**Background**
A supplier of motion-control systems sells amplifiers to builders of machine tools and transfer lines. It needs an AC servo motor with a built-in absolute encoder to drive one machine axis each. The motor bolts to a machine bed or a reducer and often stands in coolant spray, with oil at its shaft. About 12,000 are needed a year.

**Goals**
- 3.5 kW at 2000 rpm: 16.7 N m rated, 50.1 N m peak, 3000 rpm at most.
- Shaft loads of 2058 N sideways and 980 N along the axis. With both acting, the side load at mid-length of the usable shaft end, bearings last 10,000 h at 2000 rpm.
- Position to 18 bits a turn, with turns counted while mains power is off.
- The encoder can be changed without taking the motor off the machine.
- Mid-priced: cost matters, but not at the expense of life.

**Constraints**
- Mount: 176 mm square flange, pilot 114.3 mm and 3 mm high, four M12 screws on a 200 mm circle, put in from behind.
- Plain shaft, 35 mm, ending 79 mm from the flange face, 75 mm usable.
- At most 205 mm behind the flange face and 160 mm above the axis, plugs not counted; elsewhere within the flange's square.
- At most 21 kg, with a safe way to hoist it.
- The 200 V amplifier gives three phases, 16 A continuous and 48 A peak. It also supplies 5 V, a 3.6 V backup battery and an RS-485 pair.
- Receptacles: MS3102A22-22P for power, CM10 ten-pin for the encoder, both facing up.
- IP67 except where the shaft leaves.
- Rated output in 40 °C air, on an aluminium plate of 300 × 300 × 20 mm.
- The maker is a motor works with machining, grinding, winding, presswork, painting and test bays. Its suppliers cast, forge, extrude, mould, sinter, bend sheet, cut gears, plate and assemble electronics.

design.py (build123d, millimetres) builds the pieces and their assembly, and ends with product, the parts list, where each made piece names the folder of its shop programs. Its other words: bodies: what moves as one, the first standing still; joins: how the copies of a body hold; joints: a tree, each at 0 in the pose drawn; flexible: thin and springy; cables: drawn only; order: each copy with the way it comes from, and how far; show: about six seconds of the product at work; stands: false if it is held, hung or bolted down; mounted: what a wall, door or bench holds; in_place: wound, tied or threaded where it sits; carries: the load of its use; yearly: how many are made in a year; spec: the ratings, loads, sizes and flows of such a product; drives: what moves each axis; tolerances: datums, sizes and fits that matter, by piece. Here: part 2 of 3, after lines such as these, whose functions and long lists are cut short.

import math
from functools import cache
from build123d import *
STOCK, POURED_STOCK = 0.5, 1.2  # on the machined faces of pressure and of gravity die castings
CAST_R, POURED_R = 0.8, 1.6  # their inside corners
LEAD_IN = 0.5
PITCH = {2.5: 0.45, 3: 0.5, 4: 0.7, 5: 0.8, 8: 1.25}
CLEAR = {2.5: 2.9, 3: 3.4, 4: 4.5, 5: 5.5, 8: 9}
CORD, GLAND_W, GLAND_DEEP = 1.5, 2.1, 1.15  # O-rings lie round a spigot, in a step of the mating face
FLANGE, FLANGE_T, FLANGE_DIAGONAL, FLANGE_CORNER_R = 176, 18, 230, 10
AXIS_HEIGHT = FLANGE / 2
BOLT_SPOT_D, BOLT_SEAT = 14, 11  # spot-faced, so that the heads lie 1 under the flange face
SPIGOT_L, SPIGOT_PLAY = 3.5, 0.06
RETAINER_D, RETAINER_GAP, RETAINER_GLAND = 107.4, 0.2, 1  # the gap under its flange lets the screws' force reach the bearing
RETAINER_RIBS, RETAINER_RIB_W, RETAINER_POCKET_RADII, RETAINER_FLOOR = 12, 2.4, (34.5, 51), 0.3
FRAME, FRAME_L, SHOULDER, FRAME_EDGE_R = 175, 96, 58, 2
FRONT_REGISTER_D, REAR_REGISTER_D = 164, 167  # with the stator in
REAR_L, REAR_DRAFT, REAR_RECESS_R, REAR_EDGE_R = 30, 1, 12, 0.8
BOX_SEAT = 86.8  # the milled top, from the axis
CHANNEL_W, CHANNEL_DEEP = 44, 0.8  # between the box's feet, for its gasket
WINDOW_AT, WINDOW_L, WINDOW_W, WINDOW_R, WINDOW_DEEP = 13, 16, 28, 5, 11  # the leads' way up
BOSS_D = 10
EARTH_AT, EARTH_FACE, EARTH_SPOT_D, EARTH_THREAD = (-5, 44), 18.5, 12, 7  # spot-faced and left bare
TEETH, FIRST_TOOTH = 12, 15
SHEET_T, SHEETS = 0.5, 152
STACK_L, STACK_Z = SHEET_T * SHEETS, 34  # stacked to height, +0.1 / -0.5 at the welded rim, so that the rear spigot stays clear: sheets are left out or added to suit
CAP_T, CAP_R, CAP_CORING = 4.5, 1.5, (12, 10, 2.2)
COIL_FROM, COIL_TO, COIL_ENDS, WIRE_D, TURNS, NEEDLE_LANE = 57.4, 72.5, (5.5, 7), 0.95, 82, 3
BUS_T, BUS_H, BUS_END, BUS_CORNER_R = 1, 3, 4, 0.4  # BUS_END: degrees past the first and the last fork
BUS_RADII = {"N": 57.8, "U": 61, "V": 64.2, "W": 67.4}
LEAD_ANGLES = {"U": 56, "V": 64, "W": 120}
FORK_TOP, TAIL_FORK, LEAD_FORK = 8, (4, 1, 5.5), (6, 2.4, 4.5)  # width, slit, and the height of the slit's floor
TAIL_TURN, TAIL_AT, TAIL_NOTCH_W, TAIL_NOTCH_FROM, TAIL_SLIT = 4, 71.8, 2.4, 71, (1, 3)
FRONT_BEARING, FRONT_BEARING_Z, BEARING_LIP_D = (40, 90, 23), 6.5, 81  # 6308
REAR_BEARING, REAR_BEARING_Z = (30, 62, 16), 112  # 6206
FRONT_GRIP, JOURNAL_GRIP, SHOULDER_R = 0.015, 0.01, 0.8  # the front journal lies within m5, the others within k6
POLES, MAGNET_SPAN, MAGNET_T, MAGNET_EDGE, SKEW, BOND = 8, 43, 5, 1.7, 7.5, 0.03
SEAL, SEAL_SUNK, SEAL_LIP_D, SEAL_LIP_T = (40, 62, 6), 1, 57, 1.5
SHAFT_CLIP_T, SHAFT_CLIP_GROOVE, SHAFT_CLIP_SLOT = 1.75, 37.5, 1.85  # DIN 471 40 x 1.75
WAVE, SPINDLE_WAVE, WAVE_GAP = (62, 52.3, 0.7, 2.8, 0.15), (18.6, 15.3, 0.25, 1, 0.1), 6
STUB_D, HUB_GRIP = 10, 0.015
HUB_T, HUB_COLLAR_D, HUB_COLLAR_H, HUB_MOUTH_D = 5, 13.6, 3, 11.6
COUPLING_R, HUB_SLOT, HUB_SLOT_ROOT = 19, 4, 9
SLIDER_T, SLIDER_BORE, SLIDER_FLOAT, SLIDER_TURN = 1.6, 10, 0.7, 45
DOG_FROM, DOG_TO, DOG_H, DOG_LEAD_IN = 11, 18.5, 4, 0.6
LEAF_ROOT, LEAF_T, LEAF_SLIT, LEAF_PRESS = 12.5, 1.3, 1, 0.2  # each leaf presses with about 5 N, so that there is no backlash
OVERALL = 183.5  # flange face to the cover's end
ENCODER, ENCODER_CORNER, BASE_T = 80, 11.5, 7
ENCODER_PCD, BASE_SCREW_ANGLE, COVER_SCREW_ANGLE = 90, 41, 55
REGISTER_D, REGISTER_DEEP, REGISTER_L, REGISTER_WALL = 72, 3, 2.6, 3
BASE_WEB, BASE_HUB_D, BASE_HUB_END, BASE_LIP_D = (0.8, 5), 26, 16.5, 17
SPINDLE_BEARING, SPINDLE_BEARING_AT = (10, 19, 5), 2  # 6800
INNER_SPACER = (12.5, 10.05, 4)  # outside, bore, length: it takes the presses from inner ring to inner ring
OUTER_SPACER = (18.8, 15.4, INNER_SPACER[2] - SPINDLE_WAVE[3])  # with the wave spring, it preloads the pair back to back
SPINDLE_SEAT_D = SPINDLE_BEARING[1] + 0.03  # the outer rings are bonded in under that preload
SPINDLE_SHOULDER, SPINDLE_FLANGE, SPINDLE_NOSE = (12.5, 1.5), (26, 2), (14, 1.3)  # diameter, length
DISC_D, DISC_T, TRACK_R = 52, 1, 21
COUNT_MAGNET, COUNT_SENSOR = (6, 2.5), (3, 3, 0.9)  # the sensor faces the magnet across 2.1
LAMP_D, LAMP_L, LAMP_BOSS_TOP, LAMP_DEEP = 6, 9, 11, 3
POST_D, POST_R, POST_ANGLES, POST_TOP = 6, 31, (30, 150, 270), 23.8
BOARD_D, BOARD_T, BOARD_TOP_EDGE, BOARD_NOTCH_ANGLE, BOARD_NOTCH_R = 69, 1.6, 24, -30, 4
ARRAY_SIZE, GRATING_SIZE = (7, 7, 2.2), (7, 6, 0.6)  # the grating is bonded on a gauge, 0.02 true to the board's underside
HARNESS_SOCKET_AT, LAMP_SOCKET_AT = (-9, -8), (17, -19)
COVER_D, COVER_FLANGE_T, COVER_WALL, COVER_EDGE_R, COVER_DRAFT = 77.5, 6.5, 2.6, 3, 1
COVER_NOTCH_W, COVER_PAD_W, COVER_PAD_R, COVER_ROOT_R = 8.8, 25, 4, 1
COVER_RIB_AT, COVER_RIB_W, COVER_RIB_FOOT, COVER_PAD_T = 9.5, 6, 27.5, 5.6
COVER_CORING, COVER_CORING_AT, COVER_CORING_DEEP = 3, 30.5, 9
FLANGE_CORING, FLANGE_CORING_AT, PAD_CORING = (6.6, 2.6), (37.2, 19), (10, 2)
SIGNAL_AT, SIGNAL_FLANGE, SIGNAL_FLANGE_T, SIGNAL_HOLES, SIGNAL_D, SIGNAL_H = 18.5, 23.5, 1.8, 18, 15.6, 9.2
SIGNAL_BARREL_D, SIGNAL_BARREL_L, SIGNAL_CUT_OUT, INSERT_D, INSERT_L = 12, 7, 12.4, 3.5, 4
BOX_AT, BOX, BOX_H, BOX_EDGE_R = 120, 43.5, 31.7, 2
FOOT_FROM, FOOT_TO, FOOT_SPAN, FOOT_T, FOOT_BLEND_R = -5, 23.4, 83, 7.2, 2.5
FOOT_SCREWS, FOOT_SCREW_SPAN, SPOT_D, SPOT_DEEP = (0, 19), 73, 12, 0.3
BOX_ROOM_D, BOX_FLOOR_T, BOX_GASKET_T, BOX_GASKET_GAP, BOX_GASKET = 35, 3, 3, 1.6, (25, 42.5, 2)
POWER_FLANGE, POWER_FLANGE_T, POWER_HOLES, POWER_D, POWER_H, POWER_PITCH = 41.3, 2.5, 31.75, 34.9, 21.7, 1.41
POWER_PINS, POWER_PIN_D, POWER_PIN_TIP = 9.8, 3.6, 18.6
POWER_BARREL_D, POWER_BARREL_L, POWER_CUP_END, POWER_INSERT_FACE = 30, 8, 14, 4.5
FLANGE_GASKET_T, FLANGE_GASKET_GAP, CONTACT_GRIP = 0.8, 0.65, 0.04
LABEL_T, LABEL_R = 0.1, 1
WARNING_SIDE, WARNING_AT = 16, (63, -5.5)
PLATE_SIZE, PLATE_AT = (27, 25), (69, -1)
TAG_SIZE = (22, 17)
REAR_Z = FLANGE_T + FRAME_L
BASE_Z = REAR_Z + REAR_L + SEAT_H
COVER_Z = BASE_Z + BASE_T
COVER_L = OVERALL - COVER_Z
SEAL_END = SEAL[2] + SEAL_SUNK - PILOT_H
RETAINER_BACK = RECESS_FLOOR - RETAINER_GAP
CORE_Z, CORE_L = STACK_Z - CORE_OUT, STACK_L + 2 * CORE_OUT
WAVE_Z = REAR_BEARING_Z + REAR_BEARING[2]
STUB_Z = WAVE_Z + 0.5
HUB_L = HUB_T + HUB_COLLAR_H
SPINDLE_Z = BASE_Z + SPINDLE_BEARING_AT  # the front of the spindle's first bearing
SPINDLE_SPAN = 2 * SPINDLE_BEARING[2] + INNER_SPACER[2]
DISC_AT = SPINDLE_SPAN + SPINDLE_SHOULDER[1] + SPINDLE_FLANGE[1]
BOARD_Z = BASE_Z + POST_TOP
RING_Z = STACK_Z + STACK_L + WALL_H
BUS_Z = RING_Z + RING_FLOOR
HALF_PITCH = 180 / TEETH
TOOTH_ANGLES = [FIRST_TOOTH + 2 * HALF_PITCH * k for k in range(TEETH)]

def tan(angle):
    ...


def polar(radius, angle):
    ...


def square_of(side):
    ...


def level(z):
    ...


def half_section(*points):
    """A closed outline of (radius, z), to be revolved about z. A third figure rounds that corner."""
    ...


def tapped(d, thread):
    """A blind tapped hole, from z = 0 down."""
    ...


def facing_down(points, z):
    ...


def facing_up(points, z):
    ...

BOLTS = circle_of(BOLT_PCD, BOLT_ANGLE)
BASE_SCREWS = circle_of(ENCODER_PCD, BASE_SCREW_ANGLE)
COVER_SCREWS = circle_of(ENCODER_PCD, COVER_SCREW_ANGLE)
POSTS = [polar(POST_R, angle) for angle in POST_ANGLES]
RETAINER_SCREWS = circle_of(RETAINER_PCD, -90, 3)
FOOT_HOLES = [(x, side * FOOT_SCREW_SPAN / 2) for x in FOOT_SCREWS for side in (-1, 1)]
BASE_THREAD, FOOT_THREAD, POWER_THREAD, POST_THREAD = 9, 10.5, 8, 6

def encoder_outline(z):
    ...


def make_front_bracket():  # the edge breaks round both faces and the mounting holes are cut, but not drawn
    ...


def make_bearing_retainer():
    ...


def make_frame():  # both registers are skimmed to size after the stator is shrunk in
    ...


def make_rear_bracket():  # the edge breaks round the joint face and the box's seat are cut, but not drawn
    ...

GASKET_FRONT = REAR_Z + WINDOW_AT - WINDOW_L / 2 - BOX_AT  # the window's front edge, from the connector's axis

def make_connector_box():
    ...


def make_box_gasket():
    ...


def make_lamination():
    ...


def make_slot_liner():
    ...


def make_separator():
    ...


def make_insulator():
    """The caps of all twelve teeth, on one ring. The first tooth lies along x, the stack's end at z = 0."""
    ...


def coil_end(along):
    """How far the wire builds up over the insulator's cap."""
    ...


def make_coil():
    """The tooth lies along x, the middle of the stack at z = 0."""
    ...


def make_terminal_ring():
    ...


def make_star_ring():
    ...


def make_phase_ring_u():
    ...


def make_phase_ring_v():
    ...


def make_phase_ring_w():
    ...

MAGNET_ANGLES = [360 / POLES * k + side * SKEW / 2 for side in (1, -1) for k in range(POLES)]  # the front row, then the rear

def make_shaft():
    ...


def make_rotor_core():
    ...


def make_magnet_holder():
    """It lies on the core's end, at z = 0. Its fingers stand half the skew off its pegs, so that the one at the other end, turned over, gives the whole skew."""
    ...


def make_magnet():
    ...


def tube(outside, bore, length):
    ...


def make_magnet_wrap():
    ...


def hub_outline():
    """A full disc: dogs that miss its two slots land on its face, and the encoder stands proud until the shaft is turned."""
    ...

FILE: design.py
def make_coupling_hub():
    with BuildPart() as hub:
        Cylinder(HUB_COLLAR_D / 2, HUB_COLLAR_H, align=(Align.CENTER, Align.CENTER, Align.MIN))
        extrude(level(HUB_COLLAR_H) * hub_outline(), amount=HUB_T)
        with Locations(facing_down([(0, 0)], 0)):
            CounterSinkHole((STUB_D - HUB_GRIP) / 2, HUB_MOUTH_D / 2, counter_sink_angle=90)
    return hub.part


def slits(y, width):
    """Two, from the leaves' roots out through the rim."""
    with BuildSketch() as pair:
        with Locations([(side * (LEAF_ROOT + COUPLING_R / 2), y) for side in (-1, 1)]):
            SlotOverall(COUPLING_R, width)
    return pair.sketch


def dogs():
    """Each is a rigid post and a leaf. The leaf's tip is drawn as moulded, and so into the flank that it presses on."""
    flank, back = HUB_SLOT / 2, LEAF_SLIT / 2 + LEAF_T
    with BuildSketch() as pair:
        Polygon((DOG_FROM, -flank), (DOG_TO, -flank), (DOG_TO, flank + LEAF_PRESS), (DOG_TO - 0.7, flank + LEAF_PRESS), (DOG_TO - 1.5, back), (DOG_FROM, back), align=None)
        fillet(pair.vertices().group_by(Axis.X)[0], 0.8)
        mirror(about=Plane.YZ)
        add(slits(0, LEAF_SLIT), mode=Mode.SUBTRACT)
    return pair.sketch


def make_coupling_slider():
    relief = LEAF_SLIT + 2 * LEAF_PRESS
    with BuildPart() as slider:
        add(tube(2 * COUPLING_R, SLIDER_BORE, SLIDER_T))
        for side in (Plane(Rot(0, 0, SLIDER_TURN) * Rot(180, 0, 0)), Plane(Pos(0, 0, SLIDER_T) * Rot(0, 0, SLIDER_TURN + 90))):  # two dogs toward each hub
            extrude(side * (slits(0, LEAF_SLIT) + slits(LEAF_SLIT / 2 + LEAF_T + relief / 2, relief)), amount=SLIDER_T, dir=-side.z_dir, mode=Mode.SUBTRACT)
            extrude(side * dogs(), amount=SLIDER_T, dir=-side.z_dir)
            extrude(side * dogs(), amount=DOG_H - DOG_LEAD_IN, dir=side.z_dir, taper=0.6)
            extrude(slider.faces().group_by(Axis(side.origin, side.z_dir))[-1], amount=DOG_LEAD_IN, taper=30)
    return slider.part


# ======================================================================= Encoder
@cache
def base_casting():
    """The encoder base as cast; the die parts at its front face."""
    register, rear, nose = REGISTER_D / 2, BASE_T + STOCK, -REGISTER_L - STOCK
    hub, seat, end = BASE_HUB_D / 2, SPINDLE_BEARING[1] / 2 - 0.3, BASE_HUB_END
    with BuildPart() as casting:
        extrude(encoder_outline(-STOCK), amount=rear + STOCK, taper=2)
        revolve(half_section((0, nose), (register + 0.3, nose), (register + STOCK, -STOCK, CAST_R), (register + 2, -STOCK), (register + 2, rear),
                             (register + STOCK, rear, CAST_R), (register + 0.3, rear + REGISTER_L), (0, rear + REGISTER_L)), Axis.Z)
        inner = register - REGISTER_WALL
        revolve(half_section((0, nose), (inner, nose), (inner - 0.6, BASE_WEB[0], CAST_R), (0, BASE_WEB[0])), Axis.Z, mode=Mode.SUBTRACT)
        revolve(half_section((0, BASE_WEB[1]), (inner - 0.6, BASE_WEB[1], CAST_R), (inner, rear + REGISTER_L), (0, rear + REGISTER_L)), Axis.Z, mode=Mode.SUBTRACT)
        revolve(half_section((0, BASE_WEB[0]), (hub + 1.5, BASE_WEB[0]), (hub + 1.5, BASE_WEB[1]), (hub + 0.5, BASE_WEB[1], CAST_R), (hub, end), (0, end)), Axis.Z)
        with BuildSketch(level(BASE_WEB[1])):
            with Locations(POSTS):
                Circle(POST_D / 2 + 0.8)
        extrude(amount=POST_TOP + STOCK - BASE_WEB[1], taper=2.3)
        with BuildSketch(level(BASE_WEB[1])):
            with Locations((TRACK_R, 0)):
                Circle(BOSS_D / 2 + 0.4)
        extrude(amount=LAMP_BOSS_TOP - BASE_WEB[1], taper=4)
        with BuildSketch(level(BASE_WEB[0])):  # the lamp's boss is cored from behind
            with Locations((TRACK_R, 0)):
                Circle(LAMP_D / 2)
        extrude(amount=BASE_WEB[1] - BASE_WEB[0], taper=6, mode=Mode.SUBTRACT)
        revolve(half_section((0, BASE_WEB[0]), (BASE_LIP_D / 2 - 0.6, BASE_WEB[0]), (BASE_LIP_D / 2 - 0.4, SPINDLE_BEARING_AT + STOCK),
                             (seat - 0.5, SPINDLE_BEARING_AT + STOCK), (seat, end), (0, end)), Axis.Z, mode=Mode.SUBTRACT)
    return casting.part


def make_encoder_base():
    out, spigot, seat = ENCODER, (REGISTER_D - SPIGOT_PLAY) / 2, SPINDLE_SEAT_D / 2
    with BuildPart() as base:
        add(base_casting())
        # turned from the front: seat face and pilot; from the rear: the cover's face and spigot
        revolve(half_section((0, -REGISTER_L), (spigot - LEAD_IN, -REGISTER_L), (spigot, LEAD_IN - REGISTER_L), (spigot, 0), (out, 0), (out, -9), (0, -9)),
                Axis.Z, mode=Mode.SUBTRACT)
        revolve(half_section((spigot, BASE_T), (out, BASE_T), (out, POST_TOP + 5), (0, POST_TOP + 5), (0, POST_TOP), (spigot - 1, POST_TOP),
                             (spigot - 1, BASE_T + REGISTER_L + STOCK), (spigot, BASE_T + REGISTER_L - STOCK)), Axis.Z, mode=Mode.SUBTRACT)
        revolve(half_section((0, 0), (BASE_LIP_D / 2, 0), (BASE_LIP_D / 2, SPINDLE_BEARING_AT), (seat, SPINDLE_BEARING_AT), (seat, BASE_HUB_END - 0.4),
                             (seat + 0.4, BASE_HUB_END), (0, BASE_HUB_END)), Axis.Z, mode=Mode.SUBTRACT)
        with Locations(facing_up(BASE_SCREWS, BASE_T)):
            Hole(CLEAR[4] / 2)
        with Locations(facing_up(COVER_SCREWS, BASE_T)):
            Hole(3 / 2)  # M3, through
        with Locations(facing_up(POSTS, POST_TOP)):
            add(tapped(2.5, POST_THREAD), mode=Mode.SUBTRACT)
        with Locations((TRACK_R, 0, LAMP_BOSS_TOP)):
            Hole(LAMP_D / 2 + 0.05, LAMP_DEEP)
    return base.part


def spindle_profile():
    journal, nose = (STUB_D + JOURNAL_GRIP / 2) / 2, DISC_AT + SPINDLE_NOSE[1]
    flange = SPINDLE_SPAN + SPINDLE_SHOULDER[1]
    return [(journal - LEAD_IN, 0.2 - HUB_L), (journal, 0.2 - HUB_L + LEAD_IN), (journal, SPINDLE_SPAN), (SPINDLE_SHOULDER[0] / 2, SPINDLE_SPAN),
            (SPINDLE_SHOULDER[0] / 2, flange), (SPINDLE_FLANGE[0] / 2, flange), (SPINDLE_FLANGE[0] / 2, DISC_AT), (SPINDLE_NOSE[0] / 2, DISC_AT),
            (SPINDLE_NOSE[0] / 2, nose - 0.3), (SPINDLE_NOSE[0] / 2 - 0.3, nose)]


def make_encoder_spindle():
    profile = spindle_profile()
    with BuildPart() as spindle:
        revolve(half_section((0, profile[0][1]), *profile, (0, profile[-1][1])), Axis.Z)
        with Locations((0, 0, profile[-1][1])):
            Hole(COUNT_MAGNET[0] / 2 + 0.05, COUNT_MAGNET[1])
    return spindle.part


def make_bearing_spacer():
    return tube(*OUTER_SPACER)


def make_inner_spacer():
    return tube(*INNER_SPACER)


def make_code_disc():
    return tube(DISC_D, SPINDLE_NOSE[0] + 0.05, DISC_T)


def board_outline():
    with BuildSketch() as outline:
        Circle(BOARD_D / 2)
        with Locations((0, BOARD_TOP_EDGE)):  # clear of the receptacle
            Rectangle(BOARD_D, BOARD_D, align=(Align.CENTER, Align.MIN), mode=Mode.SUBTRACT)
        with Locations(polar(BOARD_D / 2 - 1, BOARD_NOTCH_ANGLE)):  # the way of the lamp's lead
            Circle(BOARD_NOTCH_R, mode=Mode.SUBTRACT)
    return outline.sketch


def make_encoder_board():
    with BuildPart() as board:
        extrude(board_outline(), amount=BOARD_T)
        with Locations(POSTS):
            Hole(2.7 / 2)
    return board.part


COVER_TOP = Plane((0, ENCODER / 2, SIGNAL_AT), x_dir=(0, 0, 1), z_dir=(0, 1, 0))  # the receptacle's pad


def cover_room():
    """The inside of the cover, without its ribs."""
    mouth, floor = REGISTER_D / 2 + 0.1, COVER_L - COVER_WALL
    with BuildSketch(Plane.XZ) as room:
        Polygon((0, 0), (mouth + GLAND_W, 0), (mouth + GLAND_W - 0.1, GLAND_DEEP), (mouth + 0.3, GLAND_DEEP), (mouth, GLAND_DEEP + 0.3),
                (mouth - floor * tan(COVER_DRAFT), floor), (0, floor), align=None)
        fillet(room.vertices().group_by(Axis.Y)[-1].sort_by(Axis.X)[-1], 1)
    return room.sketch


def cover_ribs():
    """Two ribs under the pad take the inserts; the wall between them is flat."""
    top = ENCODER / 2 - 2
    with BuildPart() as ribs:
        with BuildSketch(level(COVER_L - 1)):
            with Locations([(side * COVER_RIB_AT, top) for side in (-1, 1)]):
                RectangleRounded(COVER_RIB_W, top - COVER_RIB_FOOT, 1, align=(Align.CENTER, Align.MAX))
            with Locations((0, top)):
                Rectangle(2 * COVER_RIB_AT, COVER_PAD_T - 2, align=(Align.CENTER, Align.MAX))
        extrude(amount=COVER_FLANGE_T - COVER_L + 0.5, taper=0.6)
    return ribs.part


def receptacle_holes():
    """What the side core forms in the cover's pad."""
    with BuildPart() as holes:
        with BuildSketch(COVER_TOP):
            Circle(SIGNAL_CUT_OUT / 2 + 0.3)
        extrude(amount=-6.5, taper=3)
        with BuildSketch(COVER_TOP):
            with Locations(square_of(SIGNAL_HOLES)):
                Circle(INSERT_D / 2)
        extrude(amount=-INSERT_L - 0.5)
        with BuildSketch(COVER_TOP):  # coring between the inserts
            with Locations([(0, side * COVER_RIB_AT) for side in (-1, 1)]):
                SlotOverall(*PAD_CORING)
        extrude(amount=-INSERT_L, taper=1)
    return holes.part


def make_encoder_cover():
    with BuildPart() as cover:
        # the cup, blended into the pad of the receptacle
        with BuildSketch(level(COVER_FLANGE_T)) as cup:
            Circle(COVER_D / 2)
            Rectangle(COVER_PAD_W + 1, ENCODER / 2 + 10, align=(Align.CENTER, Align.MIN))
            fillet([v for v in cup.vertices() if 0 < v.Y < ENCODER / 2], COVER_PAD_R)
            fillet(cup.vertices().group_by(Axis.Y)[-1], COVER_PAD_R)
        extrude(amount=COVER_L - COVER_FLANGE_T, taper=COVER_DRAFT)
        fillet(cover.edges().group_by(Axis.Z)[-1], COVER_EDGE_R)
        extrude(encoder_outline(0), amount=COVER_FLANGE_T, taper=COVER_DRAFT)
        # the blend of the cup into the flange, and the flange's step out to the pad
        root, foot = COVER_D / 2, COVER_FLANGE_T
        revolve(half_section((root - 1, foot - 1), (root + COVER_ROOT_R + 0.05, foot - 1), (root + COVER_ROOT_R + 0.02, foot), (root, foot, COVER_ROOT_R),
                             (root - 2 * tan(COVER_DRAFT), foot + 2), (root - 1, foot + 2)), Axis.Z)
        with BuildSketch():
            with Locations((0, ENCODER / 2)):
                Rectangle(COVER_PAD_W + 1 + 2 * COVER_FLANGE_T * tan(COVER_DRAFT), 10)
        extrude(amount=COVER_FLANGE_T, taper=COVER_DRAFT)
        split(bisect_by=COVER_TOP, keep=Keep.BOTTOM)
        revolve(cover_room(), Axis.Z, mode=Mode.SUBTRACT)
        add(cover_ribs())
        with BuildSketch(level(COVER_L)):  # the ribs are cored from the end
            with Locations([(side * COVER_RIB_AT, COVER_CORING_AT) for side in (-1, 1)]):
                RectangleRounded(COVER_CORING, COVER_CORING, 0.7)
        extrude(amount=-COVER_CORING_DEEP, taper=1, mode=Mode.SUBTRACT)
        add(receptacle_holes(), mode=Mode.SUBTRACT)
        with BuildSketch():  # the flange is cored from below
            with PolarLocations(FLANGE_CORING_AT[0], 4):
                with Locations([(0, side * FLANGE_CORING_AT[1]) for side in (-1, 1)]):
                    SlotOverall(*FLANGE_CORING, rotation=90)
        extrude(amount=COVER_FLANGE_T - COVER_WALL, taper=COVER_DRAFT, mode=Mode.SUBTRACT)
        # notches round the base's screws, and the cover's own screw holes
        with BuildSketch(level(COVER_FLANGE_T)):
            with PolarLocations(ENCODER_PCD / 2 + COVER_NOTCH_W / 2, 4, BASE_SCREW_ANGLE):
                SlotCenterToCenter(COVER_NOTCH_W, COVER_NOTCH_W)
        extrude(amount=-COVER_FLANGE_T, taper=COVER_DRAFT, mode=Mode.SUBTRACT)
        with Locations(facing_up(COVER_SCREWS, COVER_FLANGE_T)):
            Hole(CLEAR[3] / 2, COVER_FLANGE_T)
    return cover.part


# ======================================================================= Labels
def warning_outline():
    with BuildSketch() as outline:
        RegularPolygon(WARNING_SIDE / math.sqrt(3), 3, rotation=90)
        fillet(outline.vertices(), LABEL_R / 2)
    return outline.sketch


def label_outline(size):
    with BuildSketch() as outline:
        RectangleRounded(*size, LABEL_R)
    return outline.sketch


def label(outline):
    with BuildPart() as film:
        extrude(outline, amount=LABEL_T)
    return film.part


def make_warning_label():
    return label(warning_outline())


def make_rating_plate():
    return label(label_outline(PLATE_SIZE))


def make_encoder_label():
    return label(label_outline(TAG_SIZE))


# ======================================================================= Bought parts
# thread: head diameter, head height, key or recess
HEADS = {"socket cap": {3: (5.5, 3, 2.5), 4: (7, 4, 3), 5: (8.5, 5, 4), 8: (13, 8, 6)},
         "low head socket cap": {4: (7, 2.8, 2.5)},
         "pan head": {2.5: (4.5, 1.8, 2.6), 3: (5.6, 2.2, 3), 4: (7, 2.8, 4.2)}}
# thread: outside diameter, thickness
WASHERS = {"spring": {2.5: (4.7, 0.6), 3: (5.5, 0.7), 4: (7, 1), 5: (8.8, 1.3), 8: (12.7, 2)}, "plain": {3: (7, 0.5), 8: (14.5, 1.6)}, "toothed": {4: (8, 1)}}
# name: head, thread, length, captive washers
SCREWS = {
    "Front bolt": ("socket cap", 8, 25, ["spring"]),
    "Rear bolt": ("socket cap", 8, 50, ["plain", "spring"]),
    "Retainer screw": ("low head socket cap", 4, 12, []),
    "Box screw": ("socket cap", 5, 16, ["spring"]),
    "Power receptacle screw": ("socket cap", 3, 10, ["spring"]),
    "Encoder screw": ("socket cap", 4, 16, ["spring"]),
    "Cover screw": ("pan head", 3, 14, ["plain", "spring"]),
    "Earth screw": ("pan head", 4, 8, ["toothed"]),
    "Small screw": ("pan head", 2.5, 6, ["spring"]),
}


def make_screw(name):
    """The origin lies on the face that bears on the work."""
    kind, d, length, held = SCREWS[name]
    (across, high, key), washers = HEADS[kind][d], [WASHERS[washer][d] for washer in held]
    under = sum(t for _, t in washers)
    with BuildPart() as screw:
        with BuildSketch(level(under)):
            Circle(across / 2)
        extrude(amount=high)
        fillet(screw.edges().group_by(Axis.Z)[-1], high * (0.1 if "cap" in kind else 0.6))
        with BuildSketch(level(under + high)):
            if "cap" in kind:
                RegularPolygon(key / 2, 6, major_radius=False)
            else:
                Rectangle(key, key / 4)
                Rectangle(key / 4, key)
        extrude(amount=-0.55 * high, mode=Mode.SUBTRACT)
        tip, z = under - length, 0
        revolve(half_section((0, tip), (0.4 * d, tip), (d / 2, tip + 0.1 * d), (d / 2, under), (0, under)), Axis.Z)
        for outside, t in washers:
            revolve(half_section((0, z), (outside / 2, z), (outside / 2, z + 0.8 * t), (outside / 2 - 0.3 * t, z + t), (0, z + t)), Axis.Z)
            z += t
    return screw.part


def ball_track(size, play=0):
    bore, outside, width = size
    with BuildPart() as track:
        with Locations((0, 0, width / 2)):
            Torus((bore + outside) / 4, 0.14 * (outside - bore) + play)
    return track.part


def make_inner_ring(size):
    bore, outside, width = size
    land, edge = (bore + 0.32 * (outside - bore)) / 2, min(width / 16, 1)
    with BuildPart() as ring:
        revolve(half_section((bore / 2 + edge, 0), (land, 0), (land, width), (bore / 2 + edge, width), (bore / 2, width - edge), (bore / 2, edge)), Axis.Z)
        add(ball_track(size, 0.05), mode=Mode.SUBTRACT)
    return ring.part


def make_outer_ring(size):
    """With the balls and the two seals or shields."""
    bore, outside, width = size
    land, rim, edge = (bore + 0.32 * (outside - bore)) / 2 + 0.05, (outside - 0.3 * (outside - bore)) / 2, min(width / 16, 1)
    with BuildPart() as ring:
        revolve(half_section((land, 0.3), (rim, 0.3), (rim, 0), (outside / 2 - edge, 0), (outside / 2, edge), (outside / 2, width - edge), (outside / 2 - edge, width),
                             (rim, width), (rim, width - 0.3), (land, width - 0.3)), Axis.Z)
        add(ball_track(size))
    return ring.part


def make_insert():
    with BuildPart() as insert:
        Cylinder(INSERT_D / 2, INSERT_L, align=(Align.CENTER, Align.CENTER, Align.MAX))
        Hole(2.5 / 2)
    return insert.part


def make_shaft_seal():
    """Its back lies at z = 0; the open side, with the lip, faces the oil."""
    r, room, w = SEAL[0] / 2, (SEAL[1] - SEAL[0]) / 2, SEAL[2]
    case = [(0.93, 0), (1, 0.1), (1, 0.9), (0.93, 1), (0.76, 1), (0.72, 0.95), (0.72, 0.28)]
    lip = [(0.3, 0.28), (0.25, 0.42), (0.3, 0.56), (0.3, 0.76), (0.36, 0.8), (0.36, 0.88), (0.3, 0.95), (0.23, 0.95), (0, 0.72), (0.205, 0.28), (0.22, 0)]
    with BuildPart() as seal:
        revolve(half_section(*[(r + a * room, b * w) for a, b in case], *[(r + a * w, b * w) for a, b in lip]), Axis.Z)
    return seal.part


def make_wave_washer(size, gap=0):
    outside, inside, thick, high, press = size
    rise = (high - thick) / 2 + press
    rims = [Edge.make_spline([(*polar(d / 2, a), rise + rise * math.cos(math.radians(3 * a))) for a in range(0, 360, 10)], periodic=True) for d in (inside, outside)]
    with BuildPart() as washer:
        extrude(Face.make_surface_from_curves(*rims), amount=thick, dir=(0, 0, 1))
        if gap:
            with Locations((0, outside / 2)):
                Box(gap, 2 * (outside - inside), 4 * high, mode=Mode.SUBTRACT)
    return washer.part


def make_shaft_circlip():
    inner, wide, lug, gap, hole = SHAFT_CLIP_GROOVE / 2, 4.4, 6, 5.6, 2.5
    with BuildPart() as ring:
        with BuildSketch():
            with Locations((0, 0.2 * wide)):
                Circle(inner + 0.8 * wide)
            Rectangle(gap + 4 * hole, inner + lug, align=(Align.CENTER, Align.MAX))
            Circle(inner + lug, mode=Mode.INTERSECT)
            Circle(inner, mode=Mode.SUBTRACT)
            Rectangle(gap, inner + 2 * lug, align=(Align.CENTER, Align.MAX), mode=Mode.SUBTRACT)
            with Locations([(side * (gap / 2 + hole), -inner - hole) for side in (-1, 1)]):
                Circle(hole / 2, mode=Mode.SUBTRACT)
        extrude(amount=SHAFT_CLIP_T)
    return ring.part


def make_o_ring(bore):
    with BuildPart() as ring:
        Torus((bore + CORD) / 2, CORD / 2)
    return ring.part


def flange_outline(side, holes, hole_d, bore):
    with BuildSketch() as outline:
        RectangleRounded(side, side, (side - holes) / 2 - 0.5)
        with Locations(square_of(holes)):
            Circle(hole_d / 2, mode=Mode.SUBTRACT)
        Circle(bore / 2, mode=Mode.SUBTRACT)
    return outline.sketch


def make_flange_gasket(side, holes, hole_d, bore):
    with BuildPart() as gasket:
        extrude(flange_outline(side, holes, hole_d, bore), amount=FLANGE_GASKET_T)
    return gasket.part


def make_power_receptacle():
    """Shell and insert; z = 0 is the flange's underside."""
    crest, root, turns, first = POWER_D / 2, POWER_D / 2 - 0.8, 10, POWER_H - 16
    thread = [point for k in range(turns) for point in ((root, first + POWER_PITCH * k), (crest, first + POWER_PITCH * (k + 0.42)), (crest, first + POWER_PITCH * (k + 0.58)))]
    mouth, face = root - 1.2, POWER_INSERT_FACE
    with BuildPart() as shell:
        extrude(flange_outline(POWER_FLANGE, POWER_HOLES, CLEAR[3], POWER_BARREL_D), amount=POWER_FLANGE_T)
        revolve(half_section((0, -POWER_BARREL_L), (POWER_BARREL_D / 2, -POWER_BARREL_L), (POWER_BARREL_D / 2, POWER_FLANGE_T), (root, POWER_FLANGE_T), *thread,
                             (root, first + POWER_PITCH * turns), (root, POWER_H - 0.3), (root - 0.3, POWER_H), (mouth, POWER_H), (mouth, face), (0, face)), Axis.Z)
        with BuildSketch(level(face)):  # the key
            with Locations((-mouth, 0)):
                RectangleRounded(2.2, 2.6, 0.8)
        extrude(amount=POWER_H - face - 1)
        with Locations(square_of(POWER_PINS)):
            Hole((POWER_PIN_D - CONTACT_GRIP) / 2)
    return shell.part


def make_power_pin():
    r, cup = POWER_PIN_D / 2, -POWER_CUP_END
    with BuildPart() as pin:
        revolve(half_section((0, cup), (r + 0.8, cup), (r + 0.8, -POWER_BARREL_L), (r, -POWER_BARREL_L), (r, POWER_INSERT_FACE),
                             (r + 0.5, POWER_INSERT_FACE), (r, POWER_INSERT_FACE + 1), (r, POWER_PIN_TIP), (0, POWER_PIN_TIP)), Axis.Z)
        fillet(pin.edges().group_by(Axis.Z)[-1].filter_by(GeomType.CIRCLE), r - 0.2)
    return pin.part


def make_signal_receptacle():
    r, face = SIGNAL_D / 2, SIGNAL_FLANGE_T + 0.5
    with BuildPart() as shell:
        extrude(flange_outline(SIGNAL_FLANGE, SIGNAL_HOLES, CLEAR[2.5], SIGNAL_BARREL_D), amount=SIGNAL_FLANGE_T)
        revolve(half_section((0, -SIGNAL_BARREL_L), (SIGNAL_BARREL_D / 2, -SIGNAL_BARREL_L), (SIGNAL_BARREL_D / 2, SIGNAL_FLANGE_T), (r, SIGNAL_FLANGE_T),
                             (r, SIGNAL_H - 0.4), (r - 0.4, SIGNAL_H), (r - 1.3, SIGNAL_H), (r - 1.3, face), (0, face)), Axis.Z)
        with BuildSketch(level(SIGNAL_H)):  # the ways of the plug's latches
            with PolarLocations(r, 4, 30):
                Rectangle(1.2, 2.4)
        extrude(amount=-4.5, mode=Mode.SUBTRACT)
        with BuildSketch(level(SIGNAL_H - 4.5)):
            with PolarLocations(r, 4, 42):
                Rectangle(1.4, 5)
        extrude(amount=-1.6, mode=Mode.SUBTRACT)
        with BuildSketch(level(face)):
            with Locations((r - 1.5, 0)):  # the key
                Rectangle(1.4, 1.4)
            with Locations([(x * 2.4, y * 2.4) for x, count in ((-1, 3), (0, 4), (1, 3)) for y in (k - (count - 1) / 2 for k in range(count))]):
                Circle(0.5)
        extrude(amount=SIGNAL_H - face - 1.5)
    return shell.part


LUG_T, LUG_REACH, LUG_BARREL = 1, 14, 5.6


def make_earth_lug():
    with BuildPart() as lug:
        with BuildSketch():
            Circle(4.75)
            Rectangle(8, 4.8, align=(Align.MIN, Align.CENTER))
            Circle(2.15, mode=Mode.SUBTRACT)
        extrude(amount=LUG_T)
        with BuildSketch(Plane.YZ.offset(7.5)):
            with Locations((0, LUG_BARREL / 2)):
                Circle(LUG_BARREL / 2)
                Circle(LUG_BARREL / 2 - LUG_T, mode=Mode.SUBTRACT)
        extrude(amount=LUG_REACH - 7.5)
    return lug.part


def make_count_magnet():
    with BuildPart() as magnet:
        Cylinder(COUNT_MAGNET[0] / 2, COUNT_MAGNET[1], align=(Align.CENTER, Align.CENTER, Align.MIN))
    return magnet.part


def make_lamp():
    with BuildPart() as lamp:
        Cylinder(LAMP_D / 2, LAMP_L, align=(Align.CENTER, Align.CENTER, Align.MIN))
        fillet(lamp.edges().group_by(Axis.Z)[-1], 2)
    return lamp.part


def block(size):
    with BuildPart() as part:
        Box(*size, align=(Align.CENTER, Align.CENTER, Align.MIN))
    return part.part


GH_PITCH, GH_DEPTH, GH_HEIGHT, PLUG_END = 1.25, 4.1, 4.25, 4.6  # JST GH, side entry; the mouth looks along +y


def plug_width(ways):
    return GH_PITCH * (ways + 1)


def make_socket(ways):
    with BuildPart() as socket:
        Box(plug_width(ways) + 2, GH_DEPTH, GH_HEIGHT, align=(Align.CENTER, Align.CENTER, Align.MIN))
        with Locations((0, 1, GH_HEIGHT / 2)):
            Box(plug_width(ways), GH_DEPTH, GH_HEIGHT - 1.4, mode=Mode.SUBTRACT)
    return socket.part


def make_plug(ways):
    """In the socket's own coordinates."""
    with BuildPart() as plug:
        with Locations((0, 1 - GH_DEPTH / 2, GH_HEIGHT / 2)):
            Box(plug_width(ways) + CONTACT_GRIP, PLUG_END - 1 + GH_DEPTH / 2, GH_HEIGHT - 1.4 + CONTACT_GRIP, align=(Align.CENTER, Align.MIN, Align.CENTER))
    return plug.part


# ======================================================================= Places
MOTOR = Location(Plane((0, 0, AXIS_HEIGHT), x_dir=(0, 1, 0), z_dir=(1, 0, 0)))
FLIP = Rot(180, 0, 0)


def at(z, turn=0, xy=(0, 0)):
    return MOTOR * Pos(*xy, z) * Rot(0, 0, turn)


def point(place, x=0, y=0, z=0):
    return [round(v, 3) for v in (place * Pos(x, y, z)).position]


BOX_PLACE = Pos(BOX_AT, 0, AXIS_HEIGHT + BOX_SEAT)
POWER_PLACE = BOX_PLACE * Pos(0, 0, BOX_H + FLANGE_GASKET_GAP)
PAD_PLACE = Pos(COVER_Z + SIGNAL_AT, 0, AXIS_HEIGHT + ENCODER / 2)
SIGNAL_PLACE = PAD_PLACE * Pos(0, 0, FLANGE_GASKET_GAP)
EARTH_PLACE = at(REAR_Z + EARTH_FACE - LUG_T, 0, EARTH_AT)  # the lug's barrel lies away from the bus rings
HARNESS_PLACE = at(BOARD_Z + BOARD_T, 180, HARNESS_SOCKET_AT)
LAMP_SOCKET_PLACE = at(BOARD_Z + BOARD_T, -90, LAMP_SOCKET_AT)
LAMP_PLACE = at(BASE_Z + LAMP_BOSS_TOP - LAMP_DEEP, 0, (TRACK_R, 0))
STACK_MIDDLE = STACK_Z + STACK_L / 2
SECOND_BEARING_Z = SPINDLE_Z + SPINDLE_BEARING[2] + INNER_SPACER[2]
GASKET_SINK = (FLANGE_GASKET_GAP - FLANGE_GASKET_T) / 2

if __name__ == "__main__":
    lamination, insulator, coil, separator, magnet = make_lamination(), make_insulator(), make_coil(), make_separator(), make_magnet()
    liner, holder = make_slot_liner(), make_magnet_holder()
    hub, power_pin, insert, encoder_o_ring = make_coupling_hub(), make_power_pin(), make_insert(), make_o_ring(REGISTER_D)
    small_inner, small_outer = make_inner_ring(SPINDLE_BEARING), make_outer_ring(SPINDLE_BEARING)
    screws = {name: make_screw(name) for name in SCREWS}
    assembly = Compound(children=[
        at(0) * make_front_bracket(),  # Front bracket-1
        at(FLANGE_T) * make_frame(),  # Frame-1
        at(REAR_Z) * make_rear_bracket(),  # Rear bracket-1
        at(FLANGE_T + GLAND_DEEP / 2) * make_o_ring(FRONT_REGISTER_D),  # Front O-ring-1
        at(REAR_Z - GLAND_DEEP / 2) * make_o_ring(REAR_REGISTER_D),  # Rear O-ring-1
        *[at(BOLT_SEAT, 0, xy) * FLIP * screws["Front bolt"] for xy in BOLTS],  # Front bolt
        *[at(REAR_Z + REAR_L, 0, xy) * screws["Rear bolt"] for xy in BOLTS],  # Rear bolt
        *[at(STACK_Z + SHEET_T * k) * lamination for k in range(SHEETS)],  # Stator lamination
        at(STACK_Z, FIRST_TOOTH) * FLIP * insulator,  # Insulator-1
        at(STACK_Z + STACK_L, FIRST_TOOTH) * insulator,  # Insulator-2
        *[at(STACK_MIDDLE, angle + HALF_PITCH) * liner for angle in TOOTH_ANGLES],  # Slot liner
        *[at(STACK_MIDDLE, angle) * coil for angle in TOOTH_ANGLES],  # Stator coil

        *[at(STACK_MIDDLE, angle + HALF_PITCH) * separator for angle in TOOTH_ANGLES],  # Phase separator
        at(RING_Z) * make_terminal_ring(),  # Terminal ring-1
        at(BUS_Z) * make_star_ring(),  # Star ring-1
        at(BUS_Z) * make_phase_ring_u(),  # Phase ring U-1
        at(BUS_Z) * make_phase_ring_v(),  # Phase ring V-1
        at(BUS_Z) * make_phase_ring_w(),  # Phase ring W-1
        at(0) * make_shaft(),  # Shaft-1
        at(CORE_Z) * make_rotor_core(),  # Rotor core-1
        *[place * holder for place in (at(CORE_Z), at(CORE_Z + CORE_L) * FLIP)],  # Magnet holder
        *[at(STACK_Z + k // POLES * STACK_L / 2, angle) * magnet for k, angle in enumerate(MAGNET_ANGLES)],  # Rotor magnet
        at(STACK_Z) * make_magnet_wrap(),  # Magnet wrap-1
        at(FRONT_BEARING_Z) * make_inner_ring(FRONT_BEARING),  # Front bearing inner ring-1
        at(FRONT_BEARING_Z) * make_outer_ring(FRONT_BEARING),  # Front bearing outer ring-1
        at(FRONT_BEARING_Z - SHAFT_CLIP_T) * make_shaft_circlip(),  # Shaft circlip-1
        at(0) * make_bearing_retainer(),  # Bearing retainer-1
        at(RETAINER_BACK + (RETAINER_GAP + RETAINER_GLAND) / 2) * make_o_ring(FRONT_BEARING[1]),  # Retainer O-ring-1
        *[at(RETAINER_FLOOR, 0, xy) * FLIP * screws["Retainer screw"] for xy in RETAINER_SCREWS],  # Retainer screw
        at(SEAL_END) * FLIP * make_shaft_seal(),  # Shaft seal-1
        at(REAR_BEARING_Z) * make_inner_ring(REAR_BEARING),  # Rear bearing inner ring-1
        at(REAR_BEARING_Z) * make_outer_ring(REAR_BEARING),  # Rear bearing outer ring-1
        at(WAVE_Z - WAVE[4]) * make_wave_washer(WAVE, WAVE_GAP),  # Wave washer-1
        at(STUB_Z) * hub,  # Coupling hub-1
        at(SPINDLE_Z, 90) * FLIP * hub,  # Coupling hub-2
        at(STUB_Z + HUB_L + SLIDER_FLOAT, -SLIDER_TURN) * make_coupling_slider(),  # Coupling slider-1
        at(BASE_Z) * make_encoder_base(),  # Encoder base-1
        *[at(z) * encoder_o_ring for z in (BASE_Z - GLAND_DEEP / 2, COVER_Z + GLAND_DEEP / 2)],  # Encoder O-ring
        *[at(COVER_Z, 0, xy) * screws["Encoder screw"] for xy in BASE_SCREWS],  # Encoder screw
        *[at(z) * small_inner for z in (SPINDLE_Z, SECOND_BEARING_Z)],  # Spindle bearing inner ring
        *[at(z) * small_outer for z in (SPINDLE_Z, SECOND_BEARING_Z)],  # Spindle bearing outer ring
        at(SPINDLE_Z + SPINDLE_BEARING[2]) * make_inner_spacer(),  # Inner spacer-1
        at(SPINDLE_Z + SPINDLE_BEARING[2]) * make_bearing_spacer(),  # Bearing spacer-1
        at(SECOND_BEARING_Z - SPINDLE_WAVE[3] - SPINDLE_WAVE[4]) * make_wave_washer(SPINDLE_WAVE),  # Spindle wave washer-1
        at(SPINDLE_Z) * make_encoder_spindle(),  # Encoder spindle-1
        at(SPINDLE_Z + DISC_AT) * make_code_disc(),  # Code disc-1
        at(SPINDLE_Z + DISC_AT + SPINDLE_NOSE[1] - COUNT_MAGNET[1]) * make_count_magnet(),  # Turn count magnet-1
        LAMP_PLACE * make_lamp(),  # Encoder lamp-1
        at(BOARD_Z) * make_encoder_board(),  # Encoder board-1
        at(BOARD_Z, 0, (TRACK_R, 0)) * FLIP * block(ARRAY_SIZE),  # Photodiode array-1
        at(BOARD_Z - ARRAY_SIZE[2], 0, (TRACK_R, 0)) * FLIP * block(GRATING_SIZE),  # Grating-1
        at(BOARD_Z) * FLIP * block(COUNT_SENSOR),  # Turn count sensor-1
        HARNESS_PLACE * make_socket(6),  # Harness socket-1
        HARNESS_PLACE * make_plug(6),  # Harness plug-1
        LAMP_SOCKET_PLACE * make_socket(2),  # Lamp socket-1
        LAMP_SOCKET_PLACE * make_plug(2),  # Lamp plug-1
        *[at(BOARD_Z + BOARD_T, 0, xy) * screws["Small screw"] for xy in POSTS],  # Small screw
        at(COVER_Z) * make_encoder_cover(),  # Encoder cover-1
        *[at(COVER_Z + COVER_FLANGE_T, 0, xy) * screws["Cover screw"] for xy in COVER_SCREWS],  # Cover screw
        *[PAD_PLACE * Pos(*xy) * insert for xy in square_of(SIGNAL_HOLES)],  # Insert
        SIGNAL_PLACE * Pos(0, 0, -FLANGE_GASKET_GAP + GASKET_SINK) * make_flange_gasket(SIGNAL_FLANGE, SIGNAL_HOLES, CLEAR[2.5], SIGNAL_CUT_OUT),  # Encoder receptacle gasket-1
        SIGNAL_PLACE * make_signal_receptacle(),  # Encoder receptacle-1
        *[SIGNAL_PLACE * Pos(*xy, SIGNAL_FLANGE_T) * screws["Small screw"] for xy in square_of(SIGNAL_HOLES)],  # Small screw
        BOX_PLACE * Pos(GASKET_FRONT + WINDOW_L / 2, 0, (BOX_GASKET_GAP - CHANNEL_DEEP - BOX_GASKET_T) / 2) * make_box_gasket(),  # Box gasket-1
        BOX_PLACE * make_connector_box(),  # Connector box-1
        *[BOX_PLACE * Pos(*xy, FOOT_T - SPOT_DEEP) * screws["Box screw"] for xy in FOOT_HOLES],  # Box screw
        POWER_PLACE * Pos(0, 0, -FLANGE_GASKET_GAP + GASKET_SINK) * make_flange_gasket(POWER_FLANGE, POWER_HOLES, CLEAR[3], BOX_ROOM_D),  # Power receptacle gasket-1
        POWER_PLACE * make_power_receptacle(),  # Power receptacle-1
        *[POWER_PLACE * Pos(*xy) * power_pin for xy in square_of(POWER_PINS)],  # Power pin
        *[POWER_PLACE * Pos(*xy, POWER_FLANGE_T) * screws["Power receptacle screw"] for xy in square_of(POWER_HOLES)],  # Power receptacle screw
        EARTH_PLACE * make_earth_lug(),  # Earth lug-1
        EARTH_PLACE * FLIP * screws["Earth screw"],  # Earth screw-1
        Location((WARNING_AT[0], -FRAME / 2, AXIS_HEIGHT + WARNING_AT[1]), (90, 0, 0)) * make_warning_label(),  # Warning label-1
        Location((PLATE_AT[0], FRAME / 2, AXIS_HEIGHT + PLATE_AT[1]), (-90, 0, 0)) * make_rating_plate(),  # Rating plate-1
        at(OVERALL) * make_encoder_label(),  # Encoder label-1
    ])


# ======================================================================= Product
def copies(name, count, first=1):
    return [f"{name}-{k}" for k in range(first, first + count)]


def made(folder, material, finish):
    return {"folder": folder, "material": material, "finish": finish}


def bought(name, material, finish, grams, **more):
    return {"bought": name, "material": material, "finish": finish, "grams": grams, **more}


def screw_entry(name, finish):
    kind, d, length, held = SCREWS[name]
    lock = f"captive {' and '.join(held[::-1])} washer{'s' * (len(held) > 1)}" if held else "thread lock"
    return {"bought": f"{kind} screw M{d}x{length} with {lock}", "material": "steel", "finish": finish,
            "threads": [{"male": True, "d": d, "pitch": PITCH[d], "from": [0, 0, 0], "to": [0, 0, sum(WASHERS[washer][d][1] for washer in held) - length]}]}


def put(names, way, travel, **more):
    return {"put": [names] if isinstance(names, str) else names, "from": way, "travel": travel, **more}


def drawing(datums, *features):
    return {"general": "ISO 2768-mK", "datums": [list(p) for p in datums], "features": list(features)}


def fit(d, z, size, position=None):
    return {"at": [d / 2, 0, z], "size": size, **({"position": position} if position else {})}


def plane(radius, z, place=0.03, angle=0):
    return {"at": [*polar(radius, angle), z], "place": place}


def lead(d, finish, *through):
    return {"d": d, "finish": finish, "through": [["stator", place, way] for place, way in through]}


def heading(angle):
    """A direction square to the motor's axis."""
    return [0, *(round(v, 3) for v in polar(1, angle))]


def to_pin(pin, lane):
    """The last of a lead's way: to a front pin it slants over the edge of the box's floor."""
    slant = [(point(BOX_PLACE, GASKET_FRONT + 3, lane, BOX_GASKET_GAP + BOX_FLOOR_T), [-0.7, round((pin[1] - lane) / 12, 2), 0.7])] if pin[0] < 0 else []
    return [*slant, (point(POWER_PLACE, *pin, -POWER_CUP_END), UP)]


def phase_lead(name, lane, pin, finish):
    """From its fork it hangs in a loop before it rises to the window, so that the receptacle lifts out to be soldered."""
    angle, z, side = LEAD_ANGLES[name], BUS_Z + LEAD_FORK[2] + LEAD_FORK[1] / 2, 1 if LEAD_ANGLES[name] < 90 else -1
    x, y = polar(BUS_RADII[name] - LEAD_STRAIGHT, angle)
    radius = abs(x - lane) / (1 + polar(1, angle)[1])
    centre = at(z, 0, (lane + side * radius, y + radius * abs(polar(1, angle)[0])))
    loop = [(point(centre, *polar(radius, way + 90 * side)), heading(way)) for way in (angle + 180, 180 + 180 * (side < 0), 90)]
    return lead(LEAD_D, finish, (point(at(z, angle), BUS_RADII[name]), heading(angle + 180)), *loop, (point(at(z), lane, LEAD_RISE), UP), *to_pin(pin, lane))


def earth_lead():
    """Its loop lies behind those of the phases."""
    turn, barrel, lane = LUG_REACH + 3, LUG_BARREL / 2, -8.5
    return lead(LEAD_D, "green rubber", (point(EARTH_PLACE, LUG_REACH, 0, barrel), RIGHT), (point(EARTH_PLACE, turn, 0, barrel), RIGHT),
                (point(EARTH_PLACE, turn + LEAD_BEND_R, LEAD_BEND_R, barrel), UP), (point(EARTH_PLACE, turn, 2 * LEAD_BEND_R, barrel), LEFT),
                (point(EARTH_PLACE, lane - EARTH_AT[0] + LEAD_BEND_R, 2 * LEAD_BEND_R, barrel), LEFT),
                (point(EARTH_PLACE, lane - EARTH_AT[0], 3 * LEAD_BEND_R, -1), [-0.45, 0, 0.9]), *to_pin(PIN_EARTH, lane + 1))


def tail(name, angle):
    """Up through its notch, and inward over the ribs into its fork."""
    start, high, bend = STACK_Z + STACK_L + CAP_T + coil_end(TAIL_AT), BUS_Z + TAIL_FORK[2] + WIRE_D / 2, 3.5 * WIRE_D
    return lead(WIRE_D, "copper", (point(at(start, angle), TAIL_AT), REAR), (point(at(high - bend, angle), TAIL_AT), REAR),
                (point(at(high, angle), TAIL_AT - bend), heading(angle + 180)), (point(at(high, angle), BUS_RADII[name] - BUS_T / 2), heading(angle + 180)))


def harness_core(aside, finish):
    """It lies in a loop over the board, so that the cover comes off."""
    loop = 9.5
    return lead(0.9, finish, (point(HARNESS_PLACE, aside, PLUG_END, GH_HEIGHT / 2), DOWN), (point(HARNESS_PLACE, -loop, PLUG_END + loop + aside, 4), RIGHT),
                (point(HARNESS_PLACE, -2 * loop - aside, PLUG_END, 5), UP), (point(HARNESS_PLACE, -13 - aside, -20, 5), [0, -0.3, 1]),
                (point(SIGNAL_PLACE, 2, aside, -SIGNAL_BARREL_L), UP))


def lamp_lead(aside, finish):
    return lead(0.9, finish, (point(LAMP_PLACE, -aside, -LAMP_D / 2, LAMP_DEEP + 1.5), DOWN), (point(at(BOARD_Z - 3, BOARD_NOTCH_ANGLE), BOARD_D / 2 - 2, -aside), REAR),
                (point(LAMP_SOCKET_PLACE, aside, PLUG_END, GH_HEIGHT / 2), LEFT))


REAR, FRONT, UP, DOWN, LEFT, RIGHT = [1, 0, 0], [-1, 0, 0], [0, 0, 1], [0, 0, -1], [0, -1, 0], [0, 1, 0]
LEAD_D, LEAD_BEND_R, LEAD_STRAIGHT, LEAD_RISE = 3.4, 11.5, 6, 73
PAINT = "#15161c paint"
LAMINATIONS, INSULATORS, LINERS, HOLDERS = copies("Stator lamination", SHEETS), copies("Insulator", 2), copies("Slot liner", TEETH), copies("Magnet holder", 2)
COILS, SEPARATORS, MAGNETS = copies("Stator coil", TEETH), copies("Phase separator", TEETH), copies("Rotor magnet", 2 * POLES)
BUS_RINGS = ["Star ring-1", "Phase ring U-1", "Phase ring V-1", "Phase ring W-1"]
PIN_V, PIN_U, PIN_EARTH, PIN_W = square_of(POWER_PINS)  # insert 22-22, clockwise from the key: A is U, B is V, C is W, D is earth
POWER_UNIT = "power receptacle MS3102A22-22P, 4 pins, 500 V 46 A"
# Clearance C3: the tight journals and the warm rotor take up more than the normal clearance.
# The main bearings run at 100 C inside the sealed housing: they have steel shields, and a grease for 150 C.
FRONT_UNIT, REAR_UNIT = "deep groove ball bearing 6308-2Z C3 40 x 90 x 23, polyurea grease", "deep groove ball bearing 6206-2Z C3 30 x 62 x 16, polyurea grease"
SPINDLE_UNIT = "deep groove ball bearing 6800-2Z P5 C3 10 x 19 x 5"

product = {
    "name": "AC servo motor 3.5 kW, 2000 rpm, with absolute encoder",
    "yearly": 12000,
    "pieces": {
        "Front bracket": made("front_bracket", "aluminium A356", PAINT),
        "Bearing retainer": made("bearing_retainer", "aluminium A380", "aluminium"),
        "Frame": made("frame", "aluminium 6063-T6", PAINT),
        "Rear bracket": made("rear_bracket", "aluminium A356", PAINT),
        "Connector box": made("connector_box", "aluminium A380", PAINT),
        "Box gasket": made("box_gasket", "rubber NBR", "black rubber"),
        "Stator lamination": made("lamination", "electrical steel M400-50A", "grey steel"),
        "Insulator": made("insulator", "PBT-GF30 V0", "#e6dcc0 plastic"),
        "Slot liner": made("slot_liner", "PET", "#f2eee0 plastic"),  # a class F laminate of polyester film and fleece
        "Phase separator": made("separator", "PPSU", "#d9c48a plastic"),
        "Terminal ring": made("terminal_ring", "PBT-GF30 V0", "#e6dcc0 plastic"),
        "Star ring": made("star_ring", "copper", "tin"),
        "Phase ring U": made("phase_ring_u", "copper", "tin"),
        "Phase ring V": made("phase_ring_v", "copper", "tin"),
        "Phase ring W": made("phase_ring_w", "copper", "tin"),
        "Shaft": made("shaft", "steel C45", "bright steel"),
        "Rotor core": made("rotor_core", "mild steel S235", "bright steel"),
        "Magnet holder": made("magnet_holder", "PA6-GF30", "#e6dcc0 plastic"),
        "Coupling hub": made("coupling_hub", "sintered steel", "steel"),
        "Coupling slider": {**made("coupling_slider", "PPSU", "#d9c48a plastic"), "flexible": True},  # only its four leaves bend
        "Encoder base": made("encoder_base", "aluminium A380", PAINT),
        "Encoder spindle": made("encoder_spindle", "stainless steel 303", "stainless steel"),
        "Bearing spacer": made("bearing_spacer", "stainless steel 303", "stainless steel"),
        "Inner spacer": made("inner_spacer", "stainless steel 303", "stainless steel"),
        "Encoder board": made("encoder_board", "FR4", "green plastic"),
        "Encoder cover": made("encoder_cover", "PBT-GF30", "#1b1c22 plastic"),
        "Warning label": made("warning_label", "PET", "#d8c428 plastic"),  # printed with the hot-surface sign, ISO 7010-W017
        "Rating plate": made("rating_plate", "PET", "#c8c8c8 plastic"),
        "Encoder label": made("encoder_label", "PET", "#a8a8a8 plastic"),
        "Stator coil": bought(f"enamelled copper winding wire {WIRE_D} mm, class F, {TURNS} turns", "copper", "copper", 120),  # the wire is bought, and wound on the tooth
        "Rotor magnet": bought("NdFeB arc magnet N38SH, crowned, 38 x 5", "neodymium", "nickel", 41),
        "Magnet wrap": bought("glass fibre banding tape with epoxy, 0.3 mm", "glass fibre tape", "#ded6a0 plastic", 14),
        "Front bearing inner ring": bought(FRONT_UNIT, "bearing steel", "bright steel", 190),
        "Front bearing outer ring": bought(FRONT_UNIT, "bearing steel", "bright steel", 445),
        "Rear bearing inner ring": bought(REAR_UNIT, "bearing steel", "bright steel", 60),
        "Rear bearing outer ring": bought(REAR_UNIT, "bearing steel", "bright steel", 140),
        "Spindle bearing inner ring": bought(SPINDLE_UNIT, "bearing steel", "bright steel", 1.8),
        "Spindle bearing outer ring": bought(SPINDLE_UNIT, "bearing steel", "bright steel", 3.7),
        "Shaft circlip": bought("shaft circlip DIN 471 40 x 1.75, groove 37.5 x 1.85", "spring steel", "blackened spring steel", 6),
        "Shaft seal": bought("rotary shaft seal 40 x 62 x 6, type A, fkm", "rubber", "black rubber", 23),
        "Wave washer": bought("wave spring washer for bearing 6206, gap type that clings in its bore, 62 x 52.3 x 0.7, 5.5 high when free, 120 N",
                              "spring steel", "bright steel", 4.6, flexible=True),
        "Spindle wave washer": bought("wave spring washer 18.6 x 15.3 x 0.25, 1.9 high when free, 25 N", "spring steel", "bright steel", 0.17, flexible=True),
        # each O-ring is stretched a little onto its spigot, and stays there while the joint is closed
        "Retainer O-ring": {"bought": f"ORING {FRONT_BEARING[1] - 1}x{CORD}"},
        "Front O-ring": {"bought": f"ORING {FRONT_REGISTER_D - 2}x{CORD}"},
        "Rear O-ring": {"bought": f"ORING {REAR_REGISTER_D - 2}x{CORD}"},
        "Encoder O-ring": {"bought": f"ORING {REGISTER_D - 1}x{CORD}"},
        "Code disc": bought("absolute encoder code disc, chrome on glass, 52 x 14 x 1", "glass", "clear", 5),
        "Grating": bought("encoder reticle, chrome on glass, 7 x 6 x 0.6", "glass", "clear", 0.1),
        "Photodiode array": bought("optical encoder sensor, 18 bit, SPI, 3.3 V", "plastic", "black plastic", 0.3),
        "Turn count sensor": bought("magnetic turn counter, Hall, for 3.6 V battery, 3 x 3 x 0.9", "plastic", "black plastic", 0.02),
        "Encoder lamp": bought("infrared LED 850 nm 20 mA with collimating lens, 6 x 9, with lead", "plastic", "clear", 0.6),
        "Turn count magnet": bought("NdFeB disc magnet N35H 6 x 2.5, magnetised across its diameter", "neodymium", "nickel", 0.5),
        "Harness socket": bought("socket JST SM06B-GHS-TB", "PA6", "#efe8d0 plastic", 0.3),
        "Harness plug": bought("keyed plug JST GHR-06V-S", "PBT", "white plastic", 0.2),
        "Lamp socket": bought("socket JST SM02B-GHS-TB", "PA6", "#efe8d0 plastic", 0.2),
        "Lamp plug": bought("keyed plug JST GHR-02V-S", "PBT", "white plastic", 0.1),
        "Encoder receptacle": bought("encoder receptacle CM10-R10P, 10 pins", "zinc", "nickel", 14),
        "Encoder receptacle gasket": bought("flange gasket for CM10 receptacle, NBR 0.8", "rubber NBR", "black rubber", 0.4),
        "Insert": {"bought": "INSERT M2.5x4"},
        "Power receptacle": bought(POWER_UNIT, "aluminium", "#1d1e24 paint", 42),
        "Power pin": bought(POWER_UNIT, "brass", "silver", 3),
        "Power receptacle gasket": bought("flange gasket for MS3102 shell 22, NBR 0.8", "rubber NBR", "black rubber", 0.8),
        "Earth lug": bought("crimp ring terminal M4, bare, 2.6-6.6 mm2", "copper, tinned", "tin", 1.5),
        **{name: screw_entry(name, "zinc steel") for name in SCREWS},
    },
    "bodies": {
        "stator": ["Front bracket-1"],
        # the slider floats between the hubs, and the spindle runs in bearings of its own; both turn 1:1 with the shaft
        "rotor": ["Shaft-1", "Rotor core-1", *HOLDERS, *MAGNETS, "Magnet wrap-1", "Front bearing inner ring-1", "Shaft circlip-1", "Rear bearing inner ring-1",
                  "Coupling hub-1", "Coupling slider-1", "Coupling hub-2", "Encoder spindle-1", *copies("Spindle bearing inner ring", 2), "Inner spacer-1",
                  "Code disc-1", "Turn count magnet-1"],
    },
    "joins": [
        *[[a, b, "weld"] for a, b in zip(LAMINATIONS, LAMINATIONS[1:])],  # laser seams along the grooves of the rim
        *[[sheet, "Frame-1", "press"] for sheet in LAMINATIONS],  # shrink fit, with the frame at 160 C
        # the winding is bonded by its impregnating varnish, not by glue
        [INSULATORS[0], LAMINATIONS[0], "glue"], [INSULATORS[1], LAMINATIONS[-1], "glue"],
        *[[coil, name, "glue"] for coil in COILS for name in INSULATORS],
        *[[a, b, "glue"] for a, b in zip(LINERS + SEPARATORS, 2 * COILS)],
        ["Terminal ring-1", INSULATORS[1], "glue"],
        *[[name, "Terminal ring-1", "glue"] for name in BUS_RINGS],
        ["Rotor core-1", "Shaft-1", "press"],  # shrink fit
        *[[name, "Rotor core-1", "glue"] for name in HOLDERS + MAGNETS],
        *[["Magnet wrap-1", name, "glue"] for name in MAGNETS],
        ["Front bearing inner ring-1", "Shaft-1", "press"], ["Rear bearing inner ring-1", "Shaft-1", "press"],
        ["Shaft circlip-1", "Shaft-1", "snap"], ["Shaft seal-1", "Bearing retainer-1", "press"],
        ["Coupling hub-1", "Shaft-1", "press"], ["Coupling hub-2", "Encoder spindle-1", "press"],
        *[[name, "Encoder spindle-1", "press"] for name in copies("Spindle bearing inner ring", 2)],
        *[[name, "Encoder base-1", "glue"] for name in copies("Spindle bearing outer ring", 2)],  # retaining compound
        ["Code disc-1", "Encoder spindle-1", "glue"], ["Turn count magnet-1", "Encoder spindle-1", "glue"], ["Encoder lamp-1", "Encoder base-1", "glue"],
        ["Photodiode array-1", "Encoder board-1", "solder"], ["Turn count sensor-1", "Encoder board-1", "solder"], ["Grating-1", "Photodiode array-1", "glue"],
        ["Harness socket-1", "Encoder board-1", "solder"], ["Lamp socket-1", "Encoder board-1", "solder"],
        ["Harness plug-1", "Harness socket-1", "press"], ["Lamp plug-1", "Lamp socket-1", "press"],  # each has a latch as well
        *[[name, "Power receptacle-1", "press"] for name in copies("Power pin", 4)],  # as sold
        *[[name, "Encoder cover-1", "press"] for name in copies("Insert", 4)],  # knurled, and set with heat
        ["Warning label-1", "Frame-1", "glue"], ["Rating plate-1", "Frame-1", "glue"], ["Encoder label-1", "Encoder cover-1", "glue"],  # self-adhesive
    ],
    "joints": [{"name": "shaft", "type": "hinge", "on": "stator", "moves": "rotor", "at": [0, 0, AXIS_HEIGHT], "axis": REAR}],
    # With hot magnets, 16 A gives 17.6 N m and 48 A gives 50.7. Near 3000 rpm the amplifier weakens the field.
    "drives": [{"joint": "shaft", "by": ["Stator coil-1", "Rotor core-1"], "rated": 16.7, "peak": 50.1, "speed": 18000, "brake": False}],
